**Kick-off: remote-control toy humanoid with dart launcher**

Our toy range for children from five needs a robot figure that drives about, raises its arms, shoots darts, talks and replays moves that the child has stored. We plan 60,000 a year. Factory cost should stay under 15 euros, without handset, darts and charging lead.

**What it does**
- Travels on smooth indoor floors at 0.15 m/s or more, and up a slope of 1 in 20. The legs must be seen to step.
- Swings each arm from hanging to level within 1 s, and holds it there.
- One forearm shoots five darts, one at a time, at least 4 m. No dart may carry more than 0.1 J.
- The other hand is posed by the child and holds a 10 g accessory.
- Has a lit face, speech and music.
- Plays for 20 minutes on a charge. It must not move while charging.

**What it must fit**
- Our dart: 2 g, stem 4.1 mm, tail coned at 30 degrees. A square-shouldered neck, 2.4 mm in diameter and 2.2 mm long, begins 13.5 mm from the tail.
- Our handset: infrared, 38 kHz.
- Our charging lead: USB micro-B.
- The gift box, standing with arms down: 400 mm high, 400 mm wide, 150 mm deep inside.

**What it must survive**
- Mass at most 1.1 kg, so that a five-year-old can carry it.
- Children will force the arms while they are driven or held. That must do no damage.
- A 60 N pull in any direction on a hand or foot must break nothing.
- EN 71-1 and EN IEC 62115 apply. A pencil pushed into the launcher must not be shot. The battery may be reached only with a tool, but without opening the body.

Processes, suppliers and layout are open.

## Design

## What the brief asks of the drives

I plan with 1.02 kg in all.

- **Arm:** the launcher arm, estimated at 120 g with its centre 80 mm from the shoulder axis, needs 0.12 × 9.81 × 0.08 = 0.09 N m. I rate the drive at 0.15 N m.
- **Travel:** a 1 in 20 slope takes 0.5 N. With a tenth of the weight for rolling, that makes 1.5 N.
- **Abuse:** 60 N at the claw tip, 160 mm from the shoulder's axis, is 9.6 N m. No toy gear survives that, so the arm needs a slip clutch.

## Four choices that set the layout

| Question | Taken | Rejected | Why |
|---|---|---|---|
| Travel | Driven wheels in the feet; passive legs | Driven hips | Two more drives raise the starting current from 4.7 to 6.5 A, add cost, and still need balance |
| Arms | Brushed motor, worm, spur gears | Servos | A servo draws current as long as the arm is up; a worm holds it without |
| Darts | Five fixed barrels, one turning cam | Turning barrel drum | The drum must carry and index five cocked springs; the cam turns only itself |
| Supply | One pouch cell, 6 mm thick, 13 g | Three AA cells | These are 14.5 mm thick and weigh about 75 g |

The cost aim also decides that shoulders and feet use the same type of motor, worm and worm wheel.

## Arms that give way

The motor runs free at 13,000 rpm on 3.7 V. That is 3.7 / 1,361 = 2.7 mN m per ampere, or 2.4 mN m at the 0.9 A limit. The shoulder reduces 24 × 4.4 × 5 = 528 to 1. At 30% efficiency, 0.15 N m asks 0.95 mN m of the motor. At three quarters of free speed the arm turns at 111 degrees/s.

The worm's lead angle is 4.8 degrees, so it holds the arm if friction exceeds 0.083. The clutch therefore sits after the gears. A spring presses the last gear onto six sloped teeth of the arm's coupling with 6.4 N/mm × 4.5 mm = 29 N. I estimate slip at 0.27 N m, between 0.19 and 0.5 as friction varies.

The coupling is an acetal tube, lined with steel, in two plain bearings 19 mm apart. Two microswitches per arm mark the ends of travel, 20 degrees back and 100 forward. Positions between them are timed, which saves encoders. The axis dips 12 degrees, so the forearm moves 16 mm outward as the arm turns 90 degrees forward.

## Legs that follow the feet

Each foot reduces 67 to 1 onto 25 mm wheels and runs at 0.19 m/s. At 0.02 N m per axle the two feet push with 2 × 0.02 / 0.0125 = 3.2 N, against 1.5 N needed.

Thigh and inner link form a parallelogram, so the shin stays upright. With 62 mm from hip to knee, a 10 degree swing moves each foot 10.8 mm. A rocker in the pelvis makes one thigh go back as the other goes forward; without it the torso could sink between them.

Two springs centre each ankle. At 4.9 N/mm and 20 mm from the pivot, four give 7.8 N m/rad. The whole mass 160 mm above the ankles topples with only 1.6. Raising both arms leans the body about 1.6 degrees. Skids at toe and heel catch the feet if they tip over their wheels.

## Latching our dart and nothing else

Pushing a dart in drives a plunger back 12 mm. A sprung catch then drops 0.8 mm into the dart's neck and holds dart and spring together. A pencil is too thick for the 4.8 mm muzzle, and a thinner plain rod has no neck, so nothing latches.

The spring has 0.88 N/mm and is pressed from 1.2 to 13.2 mm: 0.076 J and 11.6 N. A 2 g dart leaves at about 8 m/s. With the arm at 100 degrees the barrels point 25 degrees up, which carries the dart about 5.6 m from a muzzle 320 mm high, without drag.

Five cocked springs push the barrel block forward with 58 N, so five screws hold it, one between each two barrels. A 60 rpm gear motor turns the cam once for five shots, and a microswitch counts them.

## Materials and processes at 60,000 a year

| Pieces | Material and process | What that asks of the shape |
|---|---|---|
| Body shells, shoulder gearboxes, launcher housing | ABS, injection moulded; torso and upper arms sprayed silver | Halves that draw from one parting plane; skins 1.25 to 1.6 mm |
| Visor, lenses, wrist ring | Tinted PC, injection moulded | Even walls; slides for the visor's ear bores |
| Worms, mid and axle gears, couplings, cam, foot gearboxes | Acetal, injection moulded | Gates clear of running faces |
| Worm wheels, output gears, catches | PA6, injection moulded | Nylon runs against acetal |
| Hip rods | 23MnB4, cold headed and hardened to class 10.9 | Plain shank, rolled clip groove |
| Coupling tubes | E355 steel tube, cut and drilled across | Pressed fit in a straight bore |
| Axles, claw pins | C10C, cold formed | Pressed fits |
| Springs | Spring steel, coiled | – |
| Tyres, grommets | TPE, injection moulded | – |
| Two boards | FR4 | – |

Motors, switches, charging socket, cell, loudspeaker, lamps, gear pins, clips, inserts, washers, rubber rings and screws are bought.

## Getting current past the joints

The clutch fills the shoulder axis, so no wire can pass there. Two 4 mm hoses leave the waist and loop to the forearms. Head wires go through the neck, foot wires through pelvis, thigh and shin.

All motors starting together draw 4 × 0.9 + 0.7, plus 0.4 for logic and sound: 4.7 A on a 5 A rail. Driving with sound takes about 1.4 A, so 600 mAh lasts 26 minutes. The power switch enables charging only when it is off. The smoked visor passes the handset's infrared.

## Building and opening it

1. Press the steel tubes into the couplings and build the gearboxes, then each leg in its outer halves, where every screw is in the open.
2. Push both legs into the pelvis front, clip the rods and close the pelvis.
3. Build launcher and claw, close the arms round their couplings, and build the head.
4. Lay everything in the torso's back, plug the leads and close the front.
5. Add shoulder pads, cell and cover.

Two captive screws free the cover, and the cell unplugs there.

## Check against the brief

| Target | Verdict |
|---|---|
| Box 400 × 400 × 150 mm | Met: 360 high, 315 over the forearms and about 360 over the hoses, 133 deep |
| 1.1 kg | 1.02 kg estimated; to be weighed |
| 0.15 m/s, slope 1 in 20 | 0.19 m/s with both feet at full speed, 0.17 m/s stepping; 3.2 N against 1.5 N, and skids 1.5 mm up where the foot of the slope needs 1.25 mm; to be tested |
| Legs seen to step | If one foot rolled while the other waited, the speed would halve to 0.095 m/s. So the controller rolls one at 0.19 m/s and the other at 0.15, and changes them over every second. The 40 mm between them swing each leg 10 mm each way, within its 10.8, at (0.19 + 0.15) / 2 = 0.17 m/s; to be tested |
| Arm level in 1 s, and held | 90 / 111 = 0.8 s estimated; speed, and holding with greased worms, to be tested |
| Five darts, 4 m | About 4.7 m estimated with drag; the 2 mm catch fits the dart's 2.2 mm neck, and the 4.38 mm throat its 4.1 mm stem; to be tested |
| 0.1 J | Met: the spring stores 0.076 J |
| No pencil shot | A pencil's point can't reach the plunger, and a thinner rod doesn't latch, but the spring throws it back with up to 0.082 J, from the plunger's full 12.5 mm, as the hand lets go; to be tested to EN 71-1, and if that fails, the plunger needs a guard against plain rods |
| Hand holds 10 g | Rubber rings give friction; to be tested |
| Lit face, speech and music | Met: 26 lamps and a 28 mm loudspeaker |
| Stored moves | Timed between end switches; drift to be tested |
| 20 minutes | 26 worked out for driving with sound, which leaves 0.4 A on average for arms and launcher; to be tested |
| No motion while charging | By the planned circuit, charging runs only with the power switch off, which cuts all drives; to be tested |
| Handset, lead | Lead met: micro-B socket. The receiver has its place behind the visor; it must be specified for 38 kHz and tested with the handset |
| Battery access | Met: screwed cover |
| Forced arm | Clutch slips until the arm meets its shoulder pad, at an estimated 109 degrees forward; from there the clutch no longer helps, and the load on pad and arm must be worked out; to be tested |
| 60 N pull | Not proved: hip rods and pelvis ribs stay below their yield by the sums below, but the upper arm's ribs are at theirs and must be strengthened. The couplings' cross holes, the elbow with its 3.2 mm tongue, wrist, knees and ankles must still be worked out; to be tested |
| EN 71-1, EN IEC 62115 | To be tested |
| 15 euros | Not costed; served by shared drives, passive legs, plain bearings and no encoders; quotes must show it before release |

The pull is the main risk. The coupling's flats have a section modulus of about 180 mm³, so 60 N at the claw tip, 180 mm away, would give 60 MPa in acetal alone, close to its yield. So a steel tube fills the bore, 8 mm in diameter with a 1.5 mm wall: if it takes all 10.8 N m, it sees 10,800 / 42.6 = 250 MPa, below its yield of 355. It is drilled across for the arm's screw boss, as a tube that ended there would leave the acetal alone within the arm's grip. But the 5.3 mm hole leaves a modulus of only about 7 mm³ in its weaker direction, and the stress there isn't worked out yet. The outer ribs of that grip, 14 mm apart, take 10,800 / 14 = 770 N, which presses on them with about 42 MPa, close to the yield of ABS. These 1.6 mm ribs must become thicker or stand further apart.

At the sole, 60 N × 178 mm is 10.7 N m. If one 5 mm hip rod took it alone, its 4 mm clip groove, just inside the pelvis wall, would see about 0.8 × 10,700 / 6.3 = 1,360 MPa, too much; shared by two rods it would be half. The rods are therefore 6 mm thick, with a 5 mm groove, and hardened to class 10.9: pulled sideways at the toe, 195 mm from the rod, the groove sees 0.8 × 60 × 195 / 12.3 = 760 MPa, below its yield of 940; the notch effect of its corners is still to be added. The pelvis ribs at the rods' inner ends take 10,700 / 26 = 410 N. Ribs 10 mm high would bend at about 120 MPa; these are 20 mm high, for 30 MPa, which ABS bears.

The firing cam stays open: it needs an estimated 0.02 N m greased but 0.05 dry, above the motor's rated 0.04. Either the grease is shown to last, or a stronger gear motor goes in.

I also accept these trade-offs:
- Play in the leg pivots lets the body nod by up to 3 degrees.
- The skids clear the floor by 1.5 mm, so joints raised by more will catch them. At the foot of the slope the heel skid, 25 mm behind the drive axle, needs 25 / 20 = 1.25 mm, or it lifts the driven wheels. In return the feet tip by up to 3.7 degrees before they are caught.
- The motor rail has only 0.3 A in reserve. If the measured peak is higher, the controller must start the motors in turn.

design.py (build123d, millimetres) builds the pieces and their assembly, and ends with product, the parts list, where each made piece names the folder of its shop programs. Its other words: bodies: what moves as one, the first standing still; joins: how the copies of a body hold; joints: a tree, each at 0 in the pose drawn; stops: copies that meet at the end of a range; loops: pins that close a linkage; couples: gears, screws, belts and cables; followers: pushed along until they touch; rolls: how it runs on the floor; springs: their two ends; cables: drawn only; order: each copy with the way it comes from, and how far; show: about six seconds of the product at work; along: threaded on before the wire is fixed; yearly: how many are made in a year; spec: the ratings, loads, sizes and flows of such a product; drives: what moves each axis; tools: tool points with their payload. Part 1 of 4:

FILE: design.py
"""Remote-control toy humanoid, 360 mm tall: two driven shoulders, a five-shot dart launcher, a claw, and a wheel drive in each foot.

Every moulding is drawn in its mould's frame (u, v, z): the halves part at z = 0 and draw along z. On head, trunk and legs v is the height above the floor.
Left and right are the robot's own. An outline is a list of corners (u, v) or (u, v, radius).
"""

import math
from bisect import bisect
from collections import namedtuple
from functools import cache
from itertools import accumulate

from build123d import *


FRONT = OUTER = TOP = LEFT = 1
BACK = INNER = BOTTOM = RIGHT = -1
HANDS = (LEFT, RIGHT)
CUT = Mode.SUBTRACT

# A skin is lofted through rows (v, u0, u1, depth on the -z side, depth on the +z side). fullness: 2 is an ellipse, 4 nearly square.
# start and end round it off: (length, share of the width that is left, share of the depth that is left).
Skin = namedtuple("Skin", "rows fullness start end")

# ---- Mouldings and screws
WALL = 1.6
THIN_WALL = 1.25  # of the curved skins of head, pads, arms, pelvis and thighs
DRAFT = 1.0
BOSS_DRAFT = 0.6
SKIN_DRAFT = 1.5
END_DRAFT = 0.8
DOME = 0.87  # under 1, a rounded end is fuller than an ellipse
RIB = 1.1  # at its tip
FAR = 60  # beyond every skin
SCREW_D, SCREW_L, SHORT_SCREW_L, SCREW_HEAD = 2.3, 8, 6, 4.4
PILOT, CLEAR, WELL = 1.8, 2.5, 4.9
NUT_BOSS, WELL_BOSS, SPIGOT, WELL_FLOOR = 4.8, 7.4, 1, 3
SEAT_T, SHORT_PILOT = 1.3, 5.3  # a short screw grips two diameters, and its tip stays 0.6 off the floor
LAMP_HOLE = 3.1  # 3 mm LEDs are fixed in with hot glue
EYE = 5.1  # a hole that turns or is located on a nut boss

# ---- Head
HEAD = Skin(((300.9, -27.5, 27.5, 26, 31.5), (307, -30, 30, 28.5, 33.5), (314, -32, 32, 30, 35.5), (326, -33.3, 33.3, 30.5, 37.3), (360, -33, 33, 20, 34)), 2.2, (1.5, 0.96, 0.96), (35, 0.12, 0.12))
HELMET_INSET, FACE_INSET = 0.6, 2.4
VISOR_EDGE, VISOR_BAND = 311.5, 22.5
CHIN = [(0, 295), (36, 295), (36, VISOR_EDGE - 1.4), (6.8, VISOR_EDGE - 0.2), (6, 314.5), (0, 314.5)]
CHIN_TAB = [(0, 301.8), (7.6, 301.8), (5.6, 314.1), (0, 314.1)]
FACE_WINDOW = (17.5, 316.5, 345)  # half width, bottom, top
EAR_V, EAR_RING, EAR_BORE, EAR_IN, EAR_OUT = 322, 22, 15.8, 33, 37.2
NECK_D, NECK_FLANGE, NECK_TURN = 26, 31, 40
NECK_LUG, NECK_STOP_T = (4, 20), 2.3  # half width and reach of the stop lug, and the ribs that it meets
NECK_RING = (25.8, 2.65)  # squeezed 13% between torso and head
HEAD_SCREWS = [(-18.5, 305.6), (18.5, 305.6), (0, 349.5)]
FACE_BOARD_Z, FACE_SCREWS = 10, [(-21, 321), (21, 321)]
FACE_BOARD = [(0, 314), (24.5, 314, 2), (24.5, 328, 2), (16, 344.5, 2), (0, 344.5)]
FACE_LAMPS = [(s * u, v) for u, v in ((5, 340), (9, 340), (13, 340), (5, 336), (9, 336), (13, 336), (5, 332), (9, 332), (13, 332), (14, 324), (10, 321), (6, 319.5), (2, 319.5)) for s in (1, -1)]  # eyes and mouth
RECEIVER = (0, 326)  # infrared
MASK_T, BOARD_T = 1.8, 1.6
SPEAKER_V, SPEAKER_Z, SPEAKER_D, SPEAKER_H, SPEAKER_TRAY, SPEAKER_CUP = 324, -21, 28, 5, 3.1, 13.5
SPEAKER_SCREWS = [(-19, SPEAKER_V), (19, SPEAKER_V)]

# ---- Torso
WAIST, TORSO_TOP = 213, 299.4
TORSO = Skin(((WAIST, -36, 36, 27, 29), (220, -38, 38, 28, 28.5), (228, -43, 43, 30, 29.5), (236, -49.5, 49.5, 32, 31.5), (246, -53.5, 53.5, 34, 34), (258, -55, 55, 37.2, 36.8),
              (272, -55, 55, 38, 38), (284, -53, 53, 36.5, 37), (TORSO_TOP, -50, 50, 34.5, 33)), 3.08, (1.5, 0.97, 0.96), (9, 0.84, 0.8))
YOKE_V, YOKE_END = 283, 67  # the round necks that carry the shoulder pads; their rows run along the width
YOKE = Skin(((33, -17.2, 17.2, 24, 23.5), (38.5, -21.4, 21.4, 27.3, 27), (44, -25, 25, 29, 28.5), (52, -30.5, 30.5, 31.5, 31), (60, -31.5, 31.5, 31, 31), (YOKE_END, -31, 31, 30.5, 30.5)), 2.15, (2, 0.9, 0.9), (1.8, 0.96, 0.96))
CHEST_PLATE = [(0, 214.2), (7, 214.2), (12, 219, 3), (15, 225, 4), (31, 232, 20), (45, 244, 10), (51, 256), (47, 272, 30), (45.5, 287), (42.5, 296.5), (0, 296.5)]
CHEST_PANEL = [(0, 236), (7, 236), (10, 247), (18.5, 255, 10), (18.5, 269, 10), (14, 276), (29, 286, 20), (39.5, 297), (38.5, 303), (27, 303), (22, 295.5, 6), (9, 290.5, 15), (0, 290.5)]
PLATE_RISE, PANEL_RISE = 1.3, 1.7
PANEL_NOTCH = [(0, 235), (4.2, 235), (5.6, 241.2), (0, 241.2)]
PANEL_SCREWS = [(0, 243, 28.8), (0, 282, 32.7)]  # u, v and seat
LENS_V, LENS_D, LENS_SEAT = 262, 22, 33.5
DOTS = [(31.3, 280.6, 3.4), (35.2, 284.3, 3.8), (39.5, 288, 4.2)]  # u, v, diameter
DOT_BAR_Z = 23.2
HOSE_D, HOSE_HOLE, GROMMET_D, GROMMET_L = 4, 4.4, 7, 4
HOSE_EYE, HOSE_DIP = (41, 229), 35
PACK = [(0, 216.5), (29, 216.5, 10), (29.3, 297.5, 7), (0, 297.5)]  # hump on the back
PACK_Z, CELL_FLOOR, PANEL_FLOOR = -42, -34.8, -37
CELL_POCKET, CELL_V = (21.9, 226, 257.5), 241.75
CELL, CELL_U, CELL_SOCKET = (37, 30, 6), -3.2, (18.8, 236.5)  # its socket, on the rear of the board, stands beside it in the pocket
CELL_PAD, CELL_PAD_U, COVER_FIELD = (28, 24, 3), -5, 1.35  # foam, squeezed 27% under a sunk field of the cover
COVER_RISE, COVER_SCREWS = 2.4, [(0, CELL_V + s * 19.3) for s in (-1, 1)]
CAPTIVE_D, CAPTIVE_L, CAPTIVE_GROOVE, INSERT = 2.5, 8, (1.9, 3.2, 3.75), (3.5, 4)  # the cover's screws, their grooves (diameter, from, to) and their inserts
CONTROLS, SWITCH_AT, SOCKET_AT = (14, 268, 280), (-6.5, 274), (6.5, 274)  # recess for switch and charging socket
BOARD_V, BOARD_W, BOARD_H, BOARD_Z = 255, 46, 60, -30.6
BOARD_SCREWS = [(s * 19.5, v) for v in (262.5, 281.5) for s in (1, -1)]
# Its plugs (JST PH, the cell's JST XH): place, number of pins, and whether the row runs upward
PLUGS = {"face": (-5, 281.5, 6, False), "speaker": (7, 281.5, 2, False), "left shoulder": (19.7, 272, 5, True), "right shoulder": (-19.7, 272, 5, True),
         "left hose": (19.7, 255, 2, True), "right hose": (-19.7, 251, 6, True), "chest": (19.7, 247.8, 2, True), "cell": (19.3, CELL_SOCKET[1], 5, True),
         "left foot": (7, 228.5, 2, False), "right foot": (-8, 228.5, 2, False)}
PLUG_H, CELL_PLUG_H, FACE_PLUG = 6, 7, (0, 318)
TORSO_SCREWS = [(s * u, v) for u, v in ((28.5, 221), (19.8, 291), (58, 306.5)) for s in (1, -1)]
COLLAR_PEGS = [(s * 27.5, -14) for s in (1, -1)]  # u, z
PELVIS_NECK = (17, 12)  # half width, half depth

# ---- Shoulder pads (left)
PAD = Skin(((60, -34, 35, 35, 35), (68, -39.5, 39, 37.5, 38), (77, -44.5, 37.5, 38, 39), (85, -45.5, 30, 36.5, 38), (93, -43, 19, 32.5, 34), (100, -38.5, 9, 26.5, 27.5), (107.5, -34, 0, 20, 21)), 2.0, (6, 0.84, 0.84), (8, 0.25, 0.25))
CROWN, CROWN_RISE = [(70.5, 336), (69.5, 291, 11), (92, 291, 11), (100, 316, 30), (99, 336)], 1.6
PAD_LUG, PAD_SCREW = (72.5, 311), (90, 312)

# ---- Arms (left): u runs along the shoulder axis
SHOULDER, SHOULDER_DIP, ARM_RANGE = (80, 277), 12, (-20, 100)
CUP_R, ARCH_R = 24, 21
UPPER_ARM = Skin(((-42, 26, 54, 14.5, 14.5), (-27, 22, 52, 14.5, 14.5), (-16, 16, 47.5, 15, 15), (-5, 8, 41, 15.5, 15.5), (5, 3, 32.5, 15.5, 15.5), (17.5, 1, 22, 14, 14)), 2.1, (6, 0.6, 0.6), (5, 0.5, 0.5))
KEY_SCREW, KEY_HOLE, KEY_END, ARM_SCREW = (8, 0), 5.3, 16, (35, -21)
KEY, KEY_Z, KEY_DRAFT = 11.6, 30, 0.55  # the four flats on the coupling: across them, where they begin, and their taper
KEY_GAP = KEY / 2 - 0.08
ELBOW, ELBOW_BEND, ELBOW_SPLAY, ELBOW_V = (41, -35), 22.5, 19.5, 33
TONGUE_T, ELBOW_SCREWS, WRIST_SCREWS = 3.2, [(-7, 19), (7, 19)], [(-6.5, -29), (6.5, -29)]

# ---- Forearms: v runs along the forearm toward the elbow, from the side bosses
FOREARM = {LEFT: Skin(((-38.2, -28.7, 28.7, 28.7, 28.7), (-26, -31, 31, 31, 31), (-8, -32.8, 32.8, 32.8, 32.8), (8, -32.5, 32.5, 32.5, 32.5), (22, -30, 30, 30, 30), (33, -27, 27, 27, 27)), 2.05, (3, 0.92, 0.92), (2, 0.94, 0.94)),
           RIGHT: Skin(((-37, -30.3, 30.3, 30, 30.3), (-24, -31.8, 31.8, 31.5, 31.8), (-8, -32.8, 32.8, 32.8, 32.8), (8, -32.5, 32.5, 32.5, 32.5), (22, -30, 30, 30, 30), (33, -27, 27, 27, 27)), 2.05, (3.5, 0.9, 0.9), (2, 0.94, 0.94))}
CUFF = [(24.6, 26.5), (24.2, 37.5), (21, 42)]
MUZZLE = [(25, -53.3), (26.3, -52), (26.3, -30.5)]
SIDE_BOSS = [(11, 26.4), (10.6, 36.8), (9.2, 38.4)]
BOSS_DISH_D, BOSS_DISH = 12.4, 38.6  # the sunk face of each side boss
CUFF_BORE, ARM_GROMMET = 38.8, 33.2
ELBOW_SADDLE = (35, 14.35)  # v and depth of the rib on which the upper arm lies
FOREARM_SCREWS = [(-22, -21), (22, -21)]
FOREARM_PANEL = [(-9, 29), (-9, 6, 2), (10, -4, 2), (10, -33), (23, -33), (25, 0), (19, 29)]
TRIM = [(0, -48), (4.2, -48), (9, -37), (10.5, -12), (12, -5), (12, 11), (10, 12), (10, 26), (0, 26)]
FOREARM_DIP, DIP_FLOOR = [(0, -45), (16, -45), (14.5, -27, 6), (9, -10), (0, -10)], [(26.9, -46), (27.2, -36), (30, -22), (38, -2)]  # the hollow on each side of the trim
TRIM_RIDGE = [(-53, 20), (-49, 26.8), (-41, 31.6), (-13, 37.3), (1, 37.3), (27, 32.4), (31, 20)]  # v, z
TRIM_WINDOW = [(0, -39.5), (3.8, -39.5), (5.8, -33), (5.8, -19.5), (4, -15), (0, -15)]
TRIM_SCREWS = [(0, 13.5, 28.3), (0, -6, 30.3)]  # u, v and seat
TRIM_LAMP = (0, -25, 26.5)

# ---- Launcher: z runs toward the muzzle, from the side bosses
BARRELS, BARREL_R, BARREL_D, BARREL_BORE, BARREL_END = 5, 11.3, 8, 4.6, 79.5
FACE_Z, BREECH_Z, CATCH_Z, CATCH_T, FLANGE_T, FLANGE_R = 62, 48.3, 46, 2, 1.45, 23.9
# The barrels take the toy's own dart, a loose accessory: a stem of 4.1 with a tail coned at 30 degrees, and a square neck of 2.4 by 2.2 that begins 13.5 from the tail.
# The catch drops into that neck, and so holds both dart and spring. A plain rod has no neck: nothing latches, and the spring pushes it back out as the hand lets go.
DART_STEM, DART_NECK = 4.1, 2.4
THROAT_Z, CATCH_FLOOR = 58, CATCH_Z - 0.1  # the narrowest place of a barrel, and what the catches slide on
PLUNGER_Z, PLUNGER_D, PLUNGER_L, PLUNGER_HEAD, PLUNGER_STROKE = CATCH_FLOOR - WALL, 7.4, 9.5, 1.5, 12
SPRING_FLOOR, SPRING_TUBE = PLUNGER_Z - PLUNGER_L - PLUNGER_STROKE - 0.5, 10.8
CAM_R, CAM_LIFT, CAM_SHANK, CAM_REAR = 5.6, 1.2, 10, 14.9
CAM_PARK, CAM_RISE, CAM_FALL = 45, 40, 22  # degrees: where the lobe waits, and the length of its flanks
STAR_R, STAR_SEAT = (2.75, 5), 2.97  # corners of the five ribs that work the shot switch, and how near the axis its roller sinks between them
CATCH_W, CATCH_HEEL, CATCH_SEAT, CATCH_PIN = 7.6, 16, 22.4, 4.2
LAUNCHER_POST_R = 14  # a post between each two barrels holds the block square against the cocked springs
CAP_R, CAP_W, CAP_POST_R, CAP_POSTS = 21, 35, 16.5, (36, 144, 216, 324)  # the cap's posts run along the tubes, clear of the block's screws
GEAR_MOTOR_Z, SHOT_SWITCH_ANGLE = 13.2, 108

# ---- Claw
RING_D, RING_V, RING_T = 61, -38.6, 11
PALM_Z, PALM_NECK = 17, (12, 9)
KNUCKLE, FINGER_PIN, THUMB_PIN = (15, -71), (11, -85.5), (-17, -56.5)
PALM = [(-22.5, -49.7), (15, -49.7), (21.3, -59, 6), (21.8, -77, 6), (9.5, -77.5, 4), (0, -65, 5), (-10, -60, 3), (-22.5, -63, 4)]
FINGER = [(19.4, -66.6, 4.2), (19.4, -75, 3), (17.4, -79), (15.9, -79.8), (16.6, -81.6), (15, -89.5, 4), (10, -92.2), (8.6, -91.9), (8.2, -93.4), (0.5, -97.4), (-0.9, -96.9), (-1.6, -98.2),
          (-17, -100, 1), (-17.5, -95, 1), (-3, -91.5, 4), (6.8, -84, 3), (10.6, -75, 4), (10.6, -66.6, 4.2)]
THUMB = [(-13.2, -52.7, 3.6), (-13.2, -61, 4), (-18, -71, 2), (-14.5, -80, 1.5), (-24, -84.5, 1.5), (-29.5, -74.5, 2), (-20.8, -58.5, 4), (-20.8, -52.7, 3.6)]
FINGERS, FINGER_T, THUMB_Z, PIN_D = 4, 7.6, -3, 2.5
THUMB_T, KNUCKLE_PIN_L = PALM_Z - WALL - 0.2 - THUMB_Z, 2 * PALM_Z + 1.4
FINGER_RANGE, THUMB_RANGE = (-18, 21), (-20, 27)
CLAW_RING = 1.5  # cord of the O-rings that keep the claw as it is set, squeezed 20%
PALM_SCREW, WRIST_LAMP = (4, -57.5), 19

# ---- Pelvis
PELVIS = Skin(((152.5, -33.3, 33.3, 21, 24), (168, -33.3, 33.3, 25, 28), (182, -33.3, 33.3, 27, 30.5), (200, -33.3, 33.3, 26.5, 30)), 4.0, (9, 0.35, 0.4), (1.8, 0.96, 0.96))
SKIRT = Skin(((195, -41.5, 41.5, 29.5, 32.5), (203.5, -39, 39, 29, 32)), 3.2, (1.7, 0.985, 0.985), (1.7, 0.975, 0.975))
BELT = Skin(((198, -37, 37, 27.5, 30.8), (WAIST - 0.1, -37, 37, 27.5, 30.8)), 3.0, (1.7, 0.96, 0.96), (1.7, 0.975, 0.975))
KEEL = [(0, 154), (8, 154), (20, 169, 10), (23, 199), (0, 199)]
SHIELD = [(0, 169.5), (20.5, 188, 8), (21.5, 205), (0, 205)]
BADGE = [(0, 193.5, 5), (11.5, 211.5, 5), (-11.5, 211.5, 5)]
BADGE_V, BADGE_SEAT = 204.5, 35
PELVIS_SCREWS = [(-13, 186.5), (13, 186.5)]

# ---- Legs (left): u runs backward, z outward
LEG_X, HIP_V, KNEE_V, ANKLE = 54, 178, 116, (6, 40)
HIP_SWING, ANKLE_ROCK = 10, 10
LINK_U, LINK_T, LINK_W, PIVOT_PLAY = -15.5, 8, 8, 0.15
ROD_D, ROD_L, ROD_HEAD, ROD_SEAT = 6, 54, (9, 1.6), 4.1  # two headed rods stand out of each thigh; ROD_SEAT is the z under their heads
ROD_PAD, ROD_RIB = 28.5, (5, 7.2)  # where the pelvis bears them
GROOVE_D, GROOVE_W, GROOVE_Z, POINT = 5, 0.75, -30.2, 0.3  # for DIN 6799 5 clips, and the chamfer on rods and axles
ROCKER_V, ROCKER_D, ROCKER_REACH, HIP_WIRE_V = 164, 4.4, 38.5, 186
THIGH = Skin(((121, -30, 17, 34, 24), (133, -30, 18, 34, 23.5), (146, -29, 19, 34, 20.5), (170, -26.5, 19, 34, 16.5), (193, -25, 19, 36, 14)), 2.75, (2, 0.96, 0.96), (20, 0.3, 0.4))
THIGH_FLAT = -20
THIGH_STEP = [(-40, 154), (30, 154), (30, 200), (-40, 200)]
THIGH_SCREWS = [(5.5, 170), (3.5, 151)]  # under the pad
THIGH_PAD = [(-9, 133, 2), (5, 133, 2), (13, 142, 3), (13, 178, 3), (7, 185.5, 2), (-11, 185.5, 2), (-17, 178, 3), (-17, 142, 3)]
THIGH_PAD_FACE, THIGH_PAD_LEAN, THIGH_PAD_SCREW, THIGH_PAD_PEG = (160, 22), 16, (-2, 142.5), (-6, 170)
THIGH_PAD_SEAT, THIGH_PEG_TIP = 20.3, 8
KNEE_LUG = [(-8.2, KNEE_V - 8.2, 8), (8.2, KNEE_V - 8.2, 8), (8.2, KNEE_V + 6.3), (-8.2, KNEE_V + 6.3)]
KNEE_R, KNEE_RIM, KNEE_FACE = 11.5, {OUTER: 18, INNER: 24}, {OUTER: 28.5, INNER: 34.5}
SHIN = Skin(((29, -33, 39, 29, 32), (42, -32, 40.5, 32, 37), (54, -30, 40, 33.5, 40), (66, -29, 36, 33, 37), (77, -29.5, 28, 31.5, 30), (88, -32, 20, 30.5, 25.3), (97, -35, 17, 31, 25), (112, -38, 17.5, 32.5, 27)),
            2.35, (2.5, 0.96, 0.95), (7, 0.82, 0.84))
INSTEP = Skin(((31, -36, 8, 29, 31), (40, -37, 4, 28.5, 30), (58, -37.5, -4, 24, 25)), 2.4, (2, 0.95, 0.95), (14, 0.5, 0.45))
INSTEP_BLOCK, INSTEP_W = [(-38.3, 48, 1), (-38.3, 62.5, 5), (-24, 62.5, 3), (-24, 48, 1)], 13
KNEE_TONGUE, KNEE_TONGUE_W = [(-25, 108), (-25, 120.3, 2.5), (-10, 120.3), (-10, 108)], 13
ANKLE_R, ANKLE_RIM, ANKLE_FACE = 20.5, {OUTER: 26, INNER: 23}, {OUTER: 44.5, INNER: 37.5}
DISC_NICK = (1.1, 0.5)  # width and depth of the four nicks in the rim of each knee and ankle disc
INSTEP_SCREW = (-33.4, 57.6)
ANKLE_SPRING_U, ANKLE_SHELF, ANKLE_RAMP, ANKLE_PEG, TOWER_T = 20, 52.5, 10, 6, 6
SHIN_WALL, WEB_T, ANKLE_STOP_U = 1.4, 1.3, 15.2
FOOT = Skin(((3.6, -80, 52, 43.3, 45.8), (13, -79.5, 51.5, 43, 45.5), (22, -77, 48.5, 41, 43.5), (31, -72, 39, 35.5, 37.5), (39, -65.5, 21, 29, 30.5), (51, -59, 0, 23, 24)), 2.45, (1.7, 0.985, 0.975), (7.5, 0.35, 0.15))
FOOT_WALL, TOE_RISE = 1.3, 1.2
HEEL_SKID, TOE_SKID, SKID_V = 49, -75, 1.5  # they catch the robot when it tips over its wheels
TOE_CAP = [(60, -5), (60, 11), (-29, 11, 2), (-33, 20, 4), (-42, 22, 4), (-47, 33, 20), (-61, 52), (-90, 52), (-90, -5)]
FOOT_MOUTH = Skin(((20, -41.5, 44, 36.5, 41), (60, -41.5, 44, 36.5, 41)), 3.0, (2, 0.98, 0.98), (2, 0.98, 0.98))
TOE_GROOVES, TOE_GROOVE_V = (10, 22.5), (22, 39.5)
FOOT_SCREWS = [(-70, 12), (42.5, 12)]
SOLE_MOUTH, EAR_T = (-61.5, 37.5, 17.5), 4
EAR_GAP = EAR_T / 2 + 0.05

# ---- Drives
MODULE, PINION_TEETH, PINION_SHIFT, BACKLASH = 0.5, 10, 0.4, 0.06
WORM_WHEEL_TEETH, MID_TEETH, OUTPUT_TEETH, AXLE_TEETH = 24, 44, 50, 28
WORM_R, WORM_L, WORM_OFF = 3, 8, 6.8  # pitch radius, length, its middle from the motor's face
WORM_GAP = WORM_R + MODULE * WORM_WHEEL_TEETH / 2
MOTOR_D, MOTOR_FLATS, MOTOR_L, MOTOR_BOSS, MOTOR_RPM = 20.1, 15.1, 25, 6.1, 13000
CASE_IN, CASE_OUT, GEAR_PIN_D, GEAR_PIN_L = 7.65, 9.2, 2, 16
GEARBOX_S, MID_ANGLE, WORM_WHEEL_ANGLE = -40, 50, 19  # along the shoulder axis; directions from shaft to shaft
MID_AT = tuple(MODULE * (PINION_TEETH + OUTPUT_TEETH) / 2 * f(math.radians(MID_ANGLE)) for f in (math.cos, math.sin))
WORM_WHEEL_AT = tuple(p + MODULE * (PINION_TEETH + MID_TEETH) / 2 * f(math.radians(WORM_WHEEL_ANGLE)) for p, f in zip(MID_AT, (math.cos, math.sin)))
SHOULDER_CASE = [(-15.2, -17.6, 15), (43.3, -17.6, 2.5), (43.3, 21.5, 5), (24, 24.3, 10), (1.5, 25.3, 14), (-15.2, 4, 15)]
SHOULDER_CASE_SCREWS = [(14, -13.9), (39.6, 15.5)]
CASE_PEGS, CASE_PEG_D = [(8, -16.5, -23.5), (20, -16.5, -24), (-9, 13.5, 22.3), (35, 21.5, 27)], 4  # u, from v, to v
JOURNAL_D, COUPLING_BORE, GEAR_SEAT_D, GEAR_HUB_D = 14, 7.95, 4.8, 6.8
TUBE_D, TUBE_WALL, TUBE_Z = 8, 1.5, (6.6, KEY_END - GEARBOX_S - 0.2)  # the steel tube pressed into each coupling
WORM_WHEEL_Z, MID_GEAR_Z, AXLE_GEAR_Z = (-1.5, 1.5, 6.2), (-4.3, 3.4, 5.9), (2, 5.8)  # the gears' faces along their pins; in the shoulders they lie the other way up
OUTPUT_Z, OUTPUT_HUB_Z, CLUTCH_SPRING_Z = (-1, 4), -6.3, (-14.8, -7.3)
CLUTCH_TEETH, CLUTCH_R, CLUTCH_H, CLUTCH_FLANK = 6, (4, 6.7), 0.8, 35
LIMIT_CAM_Z, LIMIT_CAM_R, LIMIT_LIFT = (10.2, 13.6), 8, 1.7
LIMIT_ANGLES, LIMIT_RAMP, LIMIT_LEAD = (-15, 45), 15, 5.5  # degrees: where the two switches stand, the cam's ramps, and how far before a ramp's top a switch trips
# Roller-lever microswitch: its roller trips it after 1.33 and may be pressed 1.89
SWITCH_L, SWITCH_H, SWITCH_T, SWITCH_FOOT, SWITCH_PITCH, SWITCH_LUGS = 12.8, 6.5, 5.8, 1.5, 6.5, (-5.08, 0, 5.08)
SWITCH_HINGE, SWITCH_SWING, SWITCH_PLUNGER, LEVER_W = (-5.4, 5.3), 10.5, -1.5, 3.2
LEVER_L, LEVER_SLOPE, ROLLER_RISE, ROLLER_D, ROLLER_DRIFT = 10.8, 12.5, 3.4, 4.8, 3.6  # ROLLER_DRIFT: degrees by which the pressed roller moves on round the limit cam
WHEEL_D, IDLER_D, WHEEL_W, WHEEL_Z, AXLE_D, AXLE_L, TYRE_BORE = 25, 16, 7, 9.6, 2.5, 33, 20
AXLE_HUB_D, AXLE_FLOAT = 5.4, 0.15
DRIVE_AXLE, IDLER_AXLE = (24, WHEEL_D / 2), (-52, IDLER_D / 2)
FOOT_WORM_WHEEL = (DRIVE_AXLE[0] - MODULE * (PINION_TEETH + AXLE_TEETH) / 2, DRIVE_AXLE[1])
FOOT_CASE_TOP = 33.5
FOOT_CASE = [(-57.5, 3.2, 3), (33.4, 3.2, 4), (33.4, 18, 6), (30, FOOT_CASE_TOP, 2), (-23, FOOT_CASE_TOP, 2), (-23, 16, 2), (-57.5, 14, 4)]
FOOT_CASE_SCREWS = [(-36, 9.2), (24.5, 26.3)]
SHOULDER_RATIO = WORM_WHEEL_TEETH * MID_TEETH * OUTPUT_TEETH / PINION_TEETH**2
FOOT_RATIO = WORM_WHEEL_TEETH * AXLE_TEETH / PINION_TEETH

# Coil springs: wire, outside diameter, active coils, free length, fitted length
Spring = namedtuple("Spring", "wire outer coils free fitted")
CLUTCH_SPRING = Spring(1, 9, 3, 12, CLUTCH_SPRING_Z[1] - CLUTCH_SPRING_Z[0])  # 30 N, and 35 N on the crests
FIRING_SPRING = Spring(0.55, 5.4, 9, 21.7, PLUNGER_Z - PLUNGER_HEAD - SPRING_FLOOR)
CATCH_SPRING = Spring(0.2, 2, 7, 8.4, CATCH_SEAT - CATCH_HEEL)
ANKLE_SPRING = Spring(0.9, 6.4, 8, 22.7, ANKLE_SHELF - FOOT_CASE_TOP)


# ======== Frames

FRONTAL = Plane.XZ.location  # u to the robot's left, z to the front


def leg(hand):
    return Plane.YZ.offset(hand * LEG_X).location


def shoulder(hand):
    return FRONTAL * Location((hand * SHOULDER[0], SHOULDER[1], 0), (0, 0, -hand * SHOULDER_DIP))


def elbow(hand):
    """The forearm's frame in the upper arm's."""
    return Pos(hand * ELBOW[0], ELBOW[1]) * Rot(-ELBOW_BEND, 0, 0) * Rot(0, 0, hand * ELBOW_SPLAY) * Pos(0, -ELBOW_V)


def forearm(hand):
    return shoulder(hand) * elbow(hand)


def gearbox(hand):
    """z along the shoulder axis and outward, u downward."""
    return shoulder(hand) * Plane((hand * GEARBOX_S, 0, 0), x_dir=(0, -1, 0), z_dir=(hand, 0, 0)).location


def barrel(k):
    return Rot(0, 0, 90 + k * 360 / BARRELS)


def polar(r, angle):
    return r * math.cos(math.radians(angle)), r * math.sin(math.radians(angle))


def spot(frame, *at):
    return list((frame * Pos(*at)).position)


def way(frame, *direction):
    return list((frame * Pos(*direction)).position - frame.position)


def beside_cam(radius, angle, z):
    """A microswitch whose roller stands just off a cam of that radius."""
    x, y, _ = spot(LEVER, LEVER_L, ROLLER_RISE, 0)
    return Rot(0, 0, angle) * Pos(radius + 0.05 + ROLLER_D / 2 + y, -x, z) * Rot(0, 0, 90)


LEVER = Location((*SWITCH_HINGE, SWITCH_T / 2), (0, 0, LEVER_SLOPE))
LAUNCHER = forearm(RIGHT) * Rot(90, 0, 0)
SHOULDER_MOTOR = Plane((WORM_WHEEL_AT[0] + WORM_GAP, WORM_WHEEL_AT[1] - WORM_OFF, 0), x_dir=(-1, 0, 0), z_dir=(0, 1, 0)).location
FOOT_MOTOR = Plane((FOOT_WORM_WHEEL[0] - WORM_OFF, FOOT_WORM_WHEEL[1] + WORM_GAP, 0), x_dir=(0, -1, 0), z_dir=(1, 0, 0)).location
LIMIT_SWITCHES = [beside_cam(LIMIT_CAM_R, angle, CASE_OUT) for angle in LIMIT_ANGLES]
SHOT_SWITCH = beside_cam(STAR_SEAT, SHOT_SWITCH_ANGLE, SPRING_FLOOR - WALL - SWITCH_T)


# ======== Drafted bodies

def both(half):
    """A symmetric outline from its half on the +u side, which starts and ends on u = 0."""
    ends = [p for p, q in ((half[0], half[1]), (half[-1], half[-2])) if p[1] != q[1]]
    return [p for p in half if p[0] or p in ends] + [(-p[0], *p[1:]) for p in half[-2:0:-1]]


def rect(u0, u1, v0, v1, r=0):
    return [(u0, v0, r), (u1, v0, r), (u1, v1, r), (u0, v1, r)]


def grown(corners, by):
    """The outline moved outward by a distance."""
    points, out = [Vector(*c[:2]) for c in corners], []
    turn = math.copysign(1, sum(p.cross(q).Z for p, q in zip(points, points[1:] + points[:1])))
    for k, corner in enumerate(corners):
        a, b = (points[k] - points[k - 1]).normalized(), (points[(k + 1) % len(points)] - points[k]).normalized()
        p = points[k] + Vector(a.Y + b.Y, -a.X - b.X) * (turn * by / (1 + a.dot(b)))
        r = corner[2] if len(corner) > 2 else 0
        out.append((p.X, p.Y, r and max(r + by * turn * math.copysign(1, a.cross(b).Z), 0.2)))
    return out


def outline(corners, z=0):
    """A closed wire through the corners; a radius gives way where its sides are short."""
    points, rounds = [Vector(*c[:2], z) for c in corners], []
    for k, corner in enumerate(corners):
        p, r = points[k], corner[2] if len(corner) > 2 else 0
        a, b = points[k - 1] - p, points[(k + 1) % len(points)] - p
        half = math.radians(a.get_angle(b)) / 2
        run = min(r / math.tan(half), 0.49 * min(a.length, b.length))
        middle = p + (a.normalized() + b.normalized()).normalized() * run * (1 - math.sin(half)) / math.cos(half) if r else p
        rounds.append((p + a.normalized() * run, middle, p + b.normalized() * run, r))
    edges = []
    for (a, middle, b, r), following in zip(rounds, rounds[1:] + rounds[:1]):
        if r:
            edges.append(Edge.make_three_point_arc(a, middle, b))
        edges.append(Edge.make_line(b, following[0]))
    return Wire(edges)


def slab(corners, z0, z1, draft=DRAFT, grow=0):
    """The outline at z0, narrowing toward z1 by the draft (widening, if that is negative)."""
    first = outline(grown(corners, grow), z0)
    if not draft:
        return Solid.extrude(Face(first), (0, 0, z1 - z0))
    return Solid.make_loft([first, outline(grown(corners, grow - abs(z1 - z0) * math.tan(math.radians(draft))), z1)], ruled=True)


def peg(at, z0, z1, d, draft=BOSS_DRAFT):
    """A round post of diameter d at z0, narrowing toward z1 by the draft."""
    plane = Plane((*at[:2], z0), x_dir=(0.6, 0.8, 0), z_dir=(0, 0, z1 - z0))
    if not draft:
        return Solid.make_cylinder(d / 2, abs(z1 - z0), plane)
    return Solid.make_cone(d / 2, d / 2 - abs(z1 - z0) * math.tan(math.radians(draft)), abs(z1 - z0), plane)


def lying(flank, at, angle, side=0, inset=0):
    """A flank of (radius, length) turned about an axis in the parting plane, at an angle to u; with a side, only that half. Wide ends are crowned, for draft."""
    ends = []
    for (r, h, *_), out in ((flank[0], -1), (flank[-1], 1)):
        crown = h + out * r * math.tan(math.radians(DRAFT))
        ends.append([(0, crown), (2, crown)] if r > 3 else [(0, h)])
    profile = ends[0] + flank + ends[1][::-1]
    corners = [(r if p[0] else 0, h, edge) for p, (r, h, edge) in zip(profile, grown(profile, -inset))]
    face = Face(outline(corners)).rotate(Axis.Y, 0 if side else 90)
    return Solid.revolve(face, 180 if side else 360, Axis((0, 0, 0), (0, -side or 1, 0))).moved(Location((*at, 0), (0, 0, angle - 90)))


def bar(at, angle, d, start, end, side=0):
    """A round bar that lies in the parting plane."""
    return lying([(d / 2, start), (d / 2, end)], at, angle, side)


def notch(u0, u1, v0, v1, depth, side, r=0):
    """What the core keeps open, from the parting to a depth."""
    return slab(rect(u0, u1, v0, v1, r), -side, side * depth)


def rib(u0, u1, v0, v1, side, tip=0):
    return slab(rect(u0, u1, v0, v1), side * tip, side * FAR, -BOSS_DRAFT)


def cradle(at, angle, r, length, side):
    """Ribs round a spring or grommet that lies in the parting: a floor at the place, and cheeks that run on from it at an angle to u."""
    t = RIB + 0.3
    cheeks = [rib(-0.5, length, v, v + t, side) for v in (r + 0.2, -r - 0.2 - t)]
    return united(rib(-t, 0, -r - 0.25 - t, r + 0.25 + t, side), rib(-0.5, length, -t / 2, t / 2, side, r), *cheeks).moved(Location((*at, 0), (0, 0, angle)))


def united(*solids):
    return solids[0].fuse(*solids[1:]).solid()


def within(body, solids):
    return [piece for solid in solids for piece in (solid & body).solids()]


def depth(body, at):
    """How far from the parting the body reaches at a place."""
    return max(abs(point.Z) for point, _ in body.find_intersection_points(Axis((*at[:2], 0), (0, 0, 1))))


def mirrored(part, about):
    with BuildPart() as other:
        add(part)
        mirror(about=about, mode=Mode.REPLACE)
    return other.part


# ======== Lofted skins

def section(v, u0, u1, deep, fullness, side, past, lean, tilt):
    """Half a full-bodied ellipse on the parting, its flanks run on past it. They lean in, and its plane tilts, for draft."""
    middle, half = (u0 + u1) / 2, (u1 - u0) / 2
    lean = min(lean, 0.6 * half / deep)
    fine = []
    for k in range(241):
        c, z = math.cos(k * math.pi / 240), deep * math.sin(k * math.pi / 240) ** (2 / fullness) if 0 < k < 240 else -past
        fine.append((middle + (half - lean * z) * math.copysign(abs(c) ** (2 / fullness), c), z))
    run = [0, *accumulate(math.dist(a, b) for a, b in zip(fine, fine[1:]))]
    marks = [(bisect(run, s := run[-1] * k / 12) - 1, s) for k in range(1, 12)]
    flat = [fine[0], *([p + (q - p) * (s - run[i]) / (run[i + 1] - run[i]) for p, q in zip(fine[i], fine[i + 1])] for i, s in marks), fine[-1]]
    points = [Vector(u, v + tilt * z, side * z) for u, z in flat]
    ways = [Vector(-lean, tilt * up, side * up).normalized() * (run[-1] / 12) for up in (1, -1)]
    return Wire([Edge.make_spline(points, ways, parameters=list(range(13)), scale=False), Edge.make_line(points[-1], points[0])])


def evened(rows, count):
    """Rows at even steps, on curves that pass through the given ones and never overshoot them."""
    steps = [math.hypot(b[0] - a[0], max(abs(q - p) for p, q in zip(a[1:], b[1:]))) for a, b in zip(rows, rows[1:])]
    rates = [[(q - p) / h for p, q in zip(a, b)] for a, b, h in zip(rows, rows[1:], steps)]
    slopes = [rates[0], *([2 * p * q / (p + q) if p * q > 0 else 0 for p, q in zip(a, b)] for a, b in zip(rates, rates[1:])), rates[-1]]
    out = []
    for i in range(count):
        s, k = i * sum(steps) / (count - 1), 0
        while k < len(steps) - 1 and s > steps[k]:
            s, k = s - steps[k], k + 1
        t, h = s / steps[k], steps[k]
        out.append([(1 + 2 * t) * (1 - t) ** 2 * a + t * (1 - t) ** 2 * h * p + t * t * (3 - 2 * t) * b + t * t * (t - 1) * h * q for a, b, p, q in zip(rows[k], rows[k + 1], slopes[k], slopes[k + 1])])
    return out


def rounded(rows, tip, length, width_left, depth_left):
    """The rows drawn in toward one tip, along a full quarter ellipse."""
    first, out = math.asin(min(width_left, depth_left, 0.35)), []
    for v, u0, u1, deep in rows:
        cosine = math.cos(first) * max(1 - abs(v - tip) / length, 0) ** (1 / DOME)
        gone = (1 - (1 - cosine**2) ** (DOME / 2)) / (1 - math.sin(first) ** DOME)
        narrower = (u1 - u0) / 2 * (1 - width_left) * gone
        out.append((v, u0 + narrower, u1 - narrower, deep * (1 - (1 - depth_left) * gone)))
    return out


def shrunk(rows, inset):
    """The rows of a skin that lies inset inside the given one: each of its three edges is the envelope of circles along the old edge."""
    v0, v1, out = rows[0][0] + inset, rows[-1][0] - inset, []
    for k in range(61):
        v = v0 + (v1 - v0) * (0.5 - 0.4995 * math.cos(math.pi * k / 60))
        near = [(r, math.copysign(math.sqrt(inset**2 - (r[0] - v) ** 2), inset)) for r in rows if abs(r[0] - v) < abs(inset)]
        high, low = (max, min) if inset > 0 else (min, max)
        out.append((v, high(r[1] + d for r, d in near), low(r[2] - d for r, d in near), low(r[3] - d for r, d in near)))
    return out


@cache
def form(skin, side, inset=0, past=0):
    """The solid half of a skin on one side of the parting, moved inward by inset; a room reaches past the parting."""
    rows = evened([(*r[:3], r[3 if side < 0 else 4]) for r in skin.rows], 2000)
    rows = rounded(rounded(rows, rows[0][0], *skin.start), rows[-1][0], *skin.end)
    rows = evened(shrunk(rows, inset) if inset else rows, min(max(round((rows[-1][0] - rows[0][0]) / 3), 12), 26))
    sections = []
    for k, row in enumerate(rows):
        a, b = rows[max(k - 1, 0)], rows[min(k + 1, len(rows) - 1)]
        steep = min(math.hypot(1, max(abs(b[1] - a[1]), abs(b[2] - a[2])) / (b[0] - a[0])), 3)
        tilt = math.tan(math.radians(END_DRAFT)) * (1 - 2 * k / (len(rows) - 1))
        sections.append(section(*row, skin.fullness, side, past + 1, math.tan(math.radians(SKIN_DRAFT)) * steep, tilt))
    return Solid.make_loft(sections).split(Plane((0, 0, -side * past), z_dir=(0, 0, side))).solid()


def across(skin, v, hand, side, inset=0, past=0):
    """The same for a skin whose rows run outward along the width; their u is measured downward from v (upward on the right)."""
    return form(skin, side, inset, past).moved(Location((0, v, 0), (0, 0, -90 * hand)))


def relief(skin, side, rise, corners, start=4, end=FAR, draft=DRAFT):
    """A raised patch of a skin."""
    return (form(skin, side, -rise) & slab(corners, side * start, side * end, draft)).solids()


def thinned(inset):
    """The inset of a skin that is thinner than the walls round it."""
    return inset * THIN_WALL / WALL


def room(body, side, wall=WALL):
    return body(side, wall, 1)


def mid_wall(body, side, wall=WALL):
    """Reaches half way into the wall: ribs and bosses end there, and the mould's halves meet there in the windows."""
    return body(side, wall / 2, 6)


# ======== Screw bosses. The screws go in from the side "head"; gap is half the thickness of a piece that sits on the boss.

def bosses(places, side, head, gap=0):
    if side == head:
        return [peg(at, side * gap, side * FAR, WELL_BOSS, -BOSS_DRAFT) for at in places]
    posts = [peg(at, head * (gap + SPIGOT), side * FAR, NUT_BOSS, -BOSS_DRAFT) for at in places]
    return posts + [rib(u - 4, u + 4, v - RIB / 2, v + RIB / 2, side, gap) for u, v in places if gap]


def pilot(at, mouth, end):
    return peg(at, mouth, end, PILOT, BOSS_DRAFT)


def screw_holes(places, side, head, body, gap=0):
    if side != head:
        return [pilot(at, head * (gap + SPIGOT), side * min(depth(body, at) - 0.7, 13 - gap)) for at in places]
    return [hole for at in places for hole in (peg(at, side * (gap - 0.5), side * (gap + SPIGOT), NUT_BOSS + 0.15, 0), peg(at, side * gap, side * (gap + WELL_FLOOR + 1), CLEAR, 0),
                                                peg(at, side * (gap + WELL_FLOOR), side * FAR, WELL, -BOSS_DRAFT))]


def seats(places):
    """Sunk seats in a front or top shell for the posts of a trim that is screwed on from inside."""
    return [peg(at, at[2] - SEAT_T, FAR, 8, -BOSS_DRAFT) for at in places]


def seat_holes(places):
    return [hole for at in places for hole in (peg(at, at[2], FAR, NUT_BOSS + 0.4, -2), peg(at, at[2] - 2 * WALL, at[2] + 1, CLEAR, 0))]


def screws(frame, places, head, gap=0):
    return [frame * Pos(*at[:2], head * (gap + WELL_FLOOR)) * Rot(90 - 90 * head, 0, 0) for at in places]


def switch_pegs(switch, root, tip):
    return [peg(spot(switch, s * SWITCH_PITCH / 2, 0, 0), root, tip, 1.97) for s in (1, -1)]


def seat_screws(frame, places):
    return [frame * Pos(u, v, z - SEAT_T) * Rot(180, 0, 0) for u, v, z in places]


# ======== Head

def helmet(side, inset=0, past=0):
    return form(HEAD, side, thinned(inset) + (FACE_INSET if side == FRONT else HELMET_INSET), past)


def neck(side):
    top = TORSO_TOP - WALL - 0.2
    return lying([(NECK_FLANGE / 2, top - 1.6), (NECK_FLANGE / 2, top - 0.05), (NECK_D / 2, top), (NECK_D / 2, 304)], (0, 0), 90, side)


def head_openings():
    return [bar((0, 0), 90, NECK_D - 2 * WALL, 290, 307), bar((0, EAR_V), 0, EAR_BORE, -40, 40)]


def face_window(grow=0):
    return slab(rect(-FACE_WINDOW[0], FACE_WINDOW[0], *FACE_WINDOW[1:], 5), 12, FAR, -DRAFT, grow)


def make_head_front():
    with BuildPart() as head:
        add([helmet(FRONT), neck(FRONT), *within(form(HEAD, FRONT, HELMET_INSET), [slab(both(CHIN), -1, FAR, grow=0.1)]), *relief(HEAD, FRONT, 1.2, both(CHIN_TAB), 20)])
        add([room(helmet, FRONT), *head_openings(), face_window()], mode=CUT)
        inside = mid_wall(helmet, FRONT)
        mask_top = FACE_BOARD_Z + BOARD_T + MASK_T
        add(within(inside, bosses(HEAD_SCREWS, FRONT, BACK) + [peg(at, mask_top, FAR, NUT_BOSS, -BOSS_DRAFT) for at in FACE_SCREWS]))
        add(screw_holes(HEAD_SCREWS, FRONT, BACK, inside) + [pilot(at, mask_top, mask_top + 6.5) for at in FACE_SCREWS], mode=CUT)
    return head.part


def make_head_back():
    centre, clamp = (0, SPEAKER_V), SPEAKER_Z + SPEAKER_TRAY
    with BuildPart() as head:
        add([helmet(BACK), neck(BACK)])
        add(slab(rect(-NECK_LUG[0], NECK_LUG[0], TORSO_TOP - 3.3, TORSO_TOP - 2), -12, -NECK_LUG[1], BOSS_DRAFT))  # stop lug
        add([room(helmet, BACK), *head_openings()], mode=CUT)
        inside = mid_wall(helmet, BACK)
        ring = peg(centre, SPEAKER_Z + 2, -FAR, SPEAKER_D + 2.8, -DRAFT) - peg(centre, SPEAKER_Z, 0, SPEAKER_D + 0.2, -DRAFT) - peg(centre, 0, -FAR, SPEAKER_D - 3, DRAFT)
        add(within(inside, [ring, *bosses(HEAD_SCREWS, BACK, BACK), *(peg(at, clamp, -FAR, NUT_BOSS, -BOSS_DRAFT) for at in SPEAKER_SCREWS)]))
        grille = [(0, 0), *(polar(4.5, a) for a in range(0, 360, 60)), *(polar(9, a) for a in range(0, 360, 30))]
        add([peg((u, SPEAKER_V + v), SPEAKER_Z, -FAR, 2, 0) for u, v in grille], mode=CUT)
        add(screw_holes(HEAD_SCREWS, BACK, BACK, inside) + [pilot(at, clamp, clamp - SHORT_PILOT) for at in SPEAKER_SCREWS], mode=CUT)
    return head.part


def ear_rings():
    """Each is a whole ring; its rear half stands off the helmet."""
    r = EAR_RING / 2
    return [ring for angle in (0, 180) for ring in (lying([(r, 28.3), (r, EAR_OUT - 0.8), (r - 0.8, EAR_OUT)], (0, EAR_V), angle, FRONT),
                                                    lying([(r, EAR_IN + 0.1), (r, EAR_OUT - 0.8), (r - 0.8, EAR_OUT)], (0, EAR_V), angle, BACK))]


def visor_edge(gap=0.2):
    return slab(both(CHIN), -1, FAR, -DRAFT, gap)

def make_visor():
    with BuildPart() as visor:
        add([form(HEAD, FRONT, HELMET_INSET), *within(form(HEAD, FRONT), [slab(rect(-VISOR_BAND, VISOR_BAND, 305, 370), -1, FAR)])])
        add(visor_edge(), mode=CUT)
        add(ear_rings()[::2])
        add(form(HEAD, FRONT, FACE_INSET - 0.25, 1), mode=CUT)
        add(ear_rings()[1::2])
        add(bar((0, EAR_V), 0, EAR_BORE, -45, 45), mode=CUT)
    return visor.part


def make_ear_cap():
    r = EAR_BORE / 2
    with BuildPart() as cap:
        with BuildSketch(Plane.XZ):
            Polygon((0, 1.6), (r - 1.7, 1.6), (r - 1.5, -9), (r - 0.5, -9), (r - 0.12, -8.4), (r - 0.03, 0), (9, 0), (8.9, 2), (7.6, 3.6), (5.2, 3.7), (4.8, 2.9), (3.6, 2.9), (3, 3.7), (0, 4), align=None)
        revolve(axis=Axis.Z)
    return cap.part


def make_face_board():
    with BuildPart() as board:
        extrude(Face(outline(both(FACE_BOARD))), BOARD_T, dir=(0, 0, 1))
        with Locations(*FACE_SCREWS):
            Hole(2.7 / 2)
    return board.part


def make_light_mask():
    with BuildPart() as mask:
        extrude(Face(outline(grown(both(FACE_BOARD), -0.6))), MASK_T, dir=(0, 0, 1))
        with BuildSketch():
            with Locations(*FACE_LAMPS):
                RectangleRounded(3, 2.6, 0.4)
            with Locations(RECEIVER):
                RectangleRounded(8.5, 6, 0.5)
            with Locations(*FACE_SCREWS):
                Circle(CLEAR / 2)
        extrude(amount=MASK_T, mode=CUT)
    return mask.part


def make_speaker_clamp():
    with BuildPart() as clamp:
        with BuildSketch():
            SlotCenterToCenter(2 * SPEAKER_SCREWS[1][0], 6)
            Circle(SPEAKER_CUP / 2 + 2.5)
            Circle(SPEAKER_CUP / 2 + 0.2, mode=CUT)
            with Locations(*[(u, 0) for u, _ in SPEAKER_SCREWS]):
                Circle(CLEAR / 2, mode=CUT)
        extrude(amount=SEAT_T)
    return clamp.part


# ======== Torso

def yokes(side, inset=0, past=0):
    return [across(YOKE, YOKE_V, hand, side, inset, past) for hand in HANDS]


@cache
def torso(side, inset=0, past=0):
    pack = [slab(both(PACK), -15, PACK_Z + inset, 4, -inset)] if side == BACK else []
    return united(form(TORSO, side, inset, past), *yokes(side, inset, past), *pack)


def hose_eyes():
    """Place and direction of the two hose outlets."""
    return [((hand * HOSE_EYE[0], HOSE_EYE[1]), 90 - hand * (90 + HOSE_DIP)) for hand in HANDS]


def grommet_pocket(at, angle, start):
    return [bar(at, angle, HOSE_HOLE, start - 5, start + 9), bar(at, angle, GROMMET_D + 0.1, start - 0.05, start + GROMMET_L + 0.05)]


def yoke_bearing(hand):
    """The yoke's end wall is the outer bearing of the arm's coupling."""
    return bar((hand * SHOULDER[0], SHOULDER[1]), 90 - hand * (90 + SHOULDER_DIP), JOURNAL_D + 0.25, -20, -8)


def torso_openings(side):
    return [bar((0, 0), 90, NECK_D + 0.4, 290, 303), notch(-PELVIS_NECK[0] - 0.15, PELVIS_NECK[0] + 0.15, WAIST - 2, WAIST + 4, PELVIS_NECK[1] + 0.15, side),
            *map(yoke_bearing, HANDS), *(cut for eye in hose_eyes() for cut in grommet_pocket(*eye, -1))]


def gearbox_posts(side):
    """Where the gearboxes' pegs meet this half: u, v, and the depths of each post's mouth and of its peg's tip."""
    ends = [[(FRONTAL.inverse() * gearbox(hand) * Pos(u, v)).position for v in (v0, v1)] for hand in HANDS for u, v0, v1 in CASE_PEGS]
    return [(tip.X, tip.Y, tip.Z - side * 3, tip.Z) for _, tip in ends if tip.Z * side > 0]


def torso_half(side, raised=()):
    with BuildPart() as half:
        add([torso(side), *raised, *(lying([(5.3, -1), (5.3, 3.4, 2), (3, 5.2)], *eye, side) for eye in hose_eyes())])
        add(room(torso, side), mode=CUT)
        inside = mid_wall(torso, side)
        add(within(inside, [rib(-2.4, 2.5, -4.8, 4.8, side).moved(Location((*at, 0), (0, 0, angle))) for at, angle in hose_eyes()]))  # hold the grommets
        add(within(inside, bosses(TORSO_SCREWS, side, BACK) + [peg(at, at[2], side * FAR, CASE_PEG_D + 2.6, -BOSS_DRAFT) for at in gearbox_posts(side)]))
        add(torso_openings(side) + screw_holes(TORSO_SCREWS, side, BACK, inside), mode=CUT)
        add([peg(at, at[2] - side, at[3] + side * 0.1, CASE_PEG_D + 0.15, 0) for at in gearbox_posts(side)], mode=CUT)
        add(within(room(torso, side), [peg(at, at[2], side * FAR, CASE_PEG_D - 0.8) for at in gearbox_posts(side)]), mode=CUT)  # cored to the wall
    return half.part


def pad_lugs():
    return [slab(rect(hand * (YOKE_END - 0.9), hand * (PAD_LUG[0] + 4.5), PAD_LUG[1] - 7, PAD_LUG[1] + 4, 0.8), 0, 2.2) for hand in HANDS]


def lens_cup():
    return peg((0, LENS_V), LENS_SEAT, FAR, LENS_D + 3.4, -2)


def make_torso_front():
    plate = (form(TORSO, FRONT, -PLATE_RISE) & (slab(both(CHEST_PLATE), 4, FAR) - slab(both(CHEST_PANEL), 0, FAR, -DRAFT, 0.25))).solids()
    with BuildPart() as front:
        add([torso_half(FRONT, plate), *pad_lugs()])
        add(within(mid_wall(torso, FRONT), [peg((0, LENS_V), LENS_SEAT - WALL, FAR, LENS_D + 6.4, -DRAFT), *seats(PANEL_SCREWS)]))
        add([lens_cup(), peg((0, LENS_V), 25, LENS_SEAT + 1, LAMP_HOLE, 0), *seat_holes(PANEL_SCREWS)], mode=CUT)
        add([peg(dot, DOT_BAR_Z, FAR, dot[2] + 0.25) for dot in DOTS] + [peg((hand * PAD_LUG[0], PAD_LUG[1]), -1, 3, EYE, 0) for hand in HANDS], mode=CUT)
    return front.part


def back_pockets(grow=0):
    """The cell's pocket, and the recess round switch and charging socket."""
    return [slab(rect(-half, half, v0, v1, 1.5), floor + grow, PACK_Z - 1 if grow < WALL else PACK_Z + WALL / 2, -DRAFT, grow) for (half, v0, v1), floor in ((CELL_POCKET, CELL_FLOOR), (CONTROLS, PANEL_FLOOR))]


def collar_holes():
    return [Solid.make_cylinder(1.5, 12, Plane((u, TORSO_TOP - 2.6, z), z_dir=(0, 1, 0))) for u, z in COLLAR_PEGS]


def make_torso_back():
    stop = NECK_LUG[0] * math.cos(math.radians(NECK_TURN)) + NECK_LUG[1] * math.sin(math.radians(NECK_TURN)) + 0.05
    with BuildPart() as back:
        add(torso_half(BACK))
        inside = mid_wall(torso, BACK)
        add(back_pockets(WALL))
        add(within(inside, [rib(*sorted((hand * stop, hand * (stop + NECK_STOP_T))), TORSO_TOP - 6.4, TORSO_TOP, BACK, 11) for hand in HANDS]))  # stops for the head
        add([peg(at, BOARD_Z, PACK_Z + WALL / 2, NUT_BOSS, -BOSS_DRAFT) for at in BOARD_SCREWS] + [peg(at, CELL_FLOOR + WALL, PACK_Z + WALL / 2, 6.6, -BOSS_DRAFT) for at in COVER_SCREWS])
        add([peg((hand * 13, 229), BOARD_Z, CELL_FLOOR + 1, 2.4, -2) for hand in HANDS])  # rests under the board
        add(back_pockets() + collar_holes(), mode=CUT)
        add([pilot(at, BOARD_Z, BOARD_Z - 8.5) for at in BOARD_SCREWS] + [peg(at, PACK_Z, PACK_Z + INSERT[1] + 2, INSERT[0] - 0.05, 0) for at in COVER_SCREWS], mode=CUT)
        with BuildSketch(Plane.XY.offset(PANEL_FLOOR - 1)):
            with Locations(SWITCH_AT):
                Rectangle(5, 2.5)
            with Locations(SOCKET_AT):
                RectangleRounded(8.2, 3.6, 0.6)  # USB micro-B receptacle, 7.5 x 2.9
        extrude(amount=WALL + 2, mode=CUT)
        with BuildSketch(Plane.XY.offset(CELL_FLOOR)):
            with Locations(CELL_SOCKET):
                RectangleRounded(6.1, 15.5, 0.5)  # JST XH socket, 5.75 x 14.9
        extrude(amount=WALL + 1, mode=CUT)
    return back.part


def cover_tray(inset=0):
    half, v0, v1 = CELL_POCKET
    return slab(rect(-half - 2, half + 2, v0 - 7.4, v1 + 7.4, 6), inset, inset - COVER_RISE - WALL, 3, -inset)


def cover_field(inset=0):
    return slab(cell_pad_outline(), COVER_FIELD - COVER_RISE - inset, -COVER_RISE - WALL - inset, -3, 0.5 - inset).moved(Pos(CELL_PAD_U, CELL_V))


def make_battery_cover():
    """A shallow tray that leaves the cell room to swell. Each screw is kept in it by a clip."""
    with BuildPart() as cover:
        add(cover_tray())
        chamfer(cover.faces().sort_by(Axis.Z)[0].edges(), 0.5)
        add([cover_tray(WALL) - cover_field(), cover_field(WALL)], mode=CUT)
        add([slab(rect(s * 3.2 - 0.6, s * 3.2 + 0.6, v - 3, v + 3), 0, -COVER_RISE - 0.5, -DRAFT) for _, v in COVER_SCREWS for s in (1, -1)])  # cheeks that bear beside the screws
        add([peg(at, 0, -COVER_RISE - WALL, CAPTIVE_D + 0.2, 0) for at in COVER_SCREWS], mode=CUT)
    return cover.part


def cell_pad_outline():
    length, width, _ = CELL_PAD
    return rect(-length / 2, length / 2, -width / 2, width / 2, 3)


def make_cell_pad():
    with BuildPart() as pad:
        extrude(Face(outline(cell_pad_outline())), CELL_PAD[2], dir=(0, 0, 1))
    return pad.part


def make_chest_panel():
    centre, lens_top = (0, LENS_V), LENS_SEAT + 1.3
    with BuildPart() as panel:
        add(form(TORSO, FRONT, -PANEL_RISE) & slab(both(CHEST_PANEL), 5, FAR, BOSS_DRAFT))
        add(peg(centre, 35, 40.6, 35, 20))  # bezel
        add([form(TORSO, FRONT, -0.15, 1), *yokes(FRONT, -0.2, 1)], mode=CUT)
        add(slab(both(PANEL_NOTCH), 20, FAR, -DRAFT) - form(TORSO, FRONT, 0.5 - PANEL_RISE), mode=CUT)
        add([peg(centre, lens_top, 40, LENS_D + 3, -BOSS_DRAFT), *(peg(at, at[2], depth(form(TORSO, FRONT), at) + 0.9, NUT_BOSS, -BOSS_DRAFT) for at in PANEL_SCREWS)])
        add([peg(centre, 30, 45, LENS_D + 0.1, -DRAFT), *(pilot(at, at[2], at[2] + SHORT_PILOT) for at in PANEL_SCREWS)], mode=CUT)
    return panel.part


def make_chest_lens():
    r = LENS_D / 2
    with BuildPart() as lens:
        with BuildSketch(Plane.XZ):
            with BuildLine():
                Polyline((r - 1.4, 2), (r - 1.3, 0), (r + 1.5, 0), (r + 1.5, 1.25), (r, 1.25), (r - 0.1, 3.2))
                RadiusArc((r - 0.1, 3.2), (3, 7.2), -16)
                Polyline((3, 7.2), (2.6, 7.9), (0, 7.9), (0, 5.7), (2.5, 5.7))
                RadiusArc((2.5, 5.7), (r - 1.4, 2), 14)
            make_face()
        revolve(axis=Axis.Z)
    return lens.part


def make_dot_insert():
    with BuildPart() as insert:
        with BuildSketch(Plane.XY.offset(DOT_BAR_Z)):
            SlotCenterPoint(tuple((p + q) / 2 for p, q in zip(DOTS[0][:2], DOTS[2][:2])), DOTS[2][:2], 5.6)
        extrude(amount=-1.4)
        add([peg(dot, DOT_BAR_Z, depth(form(TORSO, FRONT, -PLATE_RISE), dot) + 0.3, dot[2] + 0.15) for dot in DOTS])
    return insert.part


def under_collar(inset, past):
    return [yoke.moved(Rot(0, 0, 180) * Pos(0, 0, -TORSO_TOP) * FRONTAL) for side in (FRONT, BACK) for yoke in yokes(side, inset, past)]
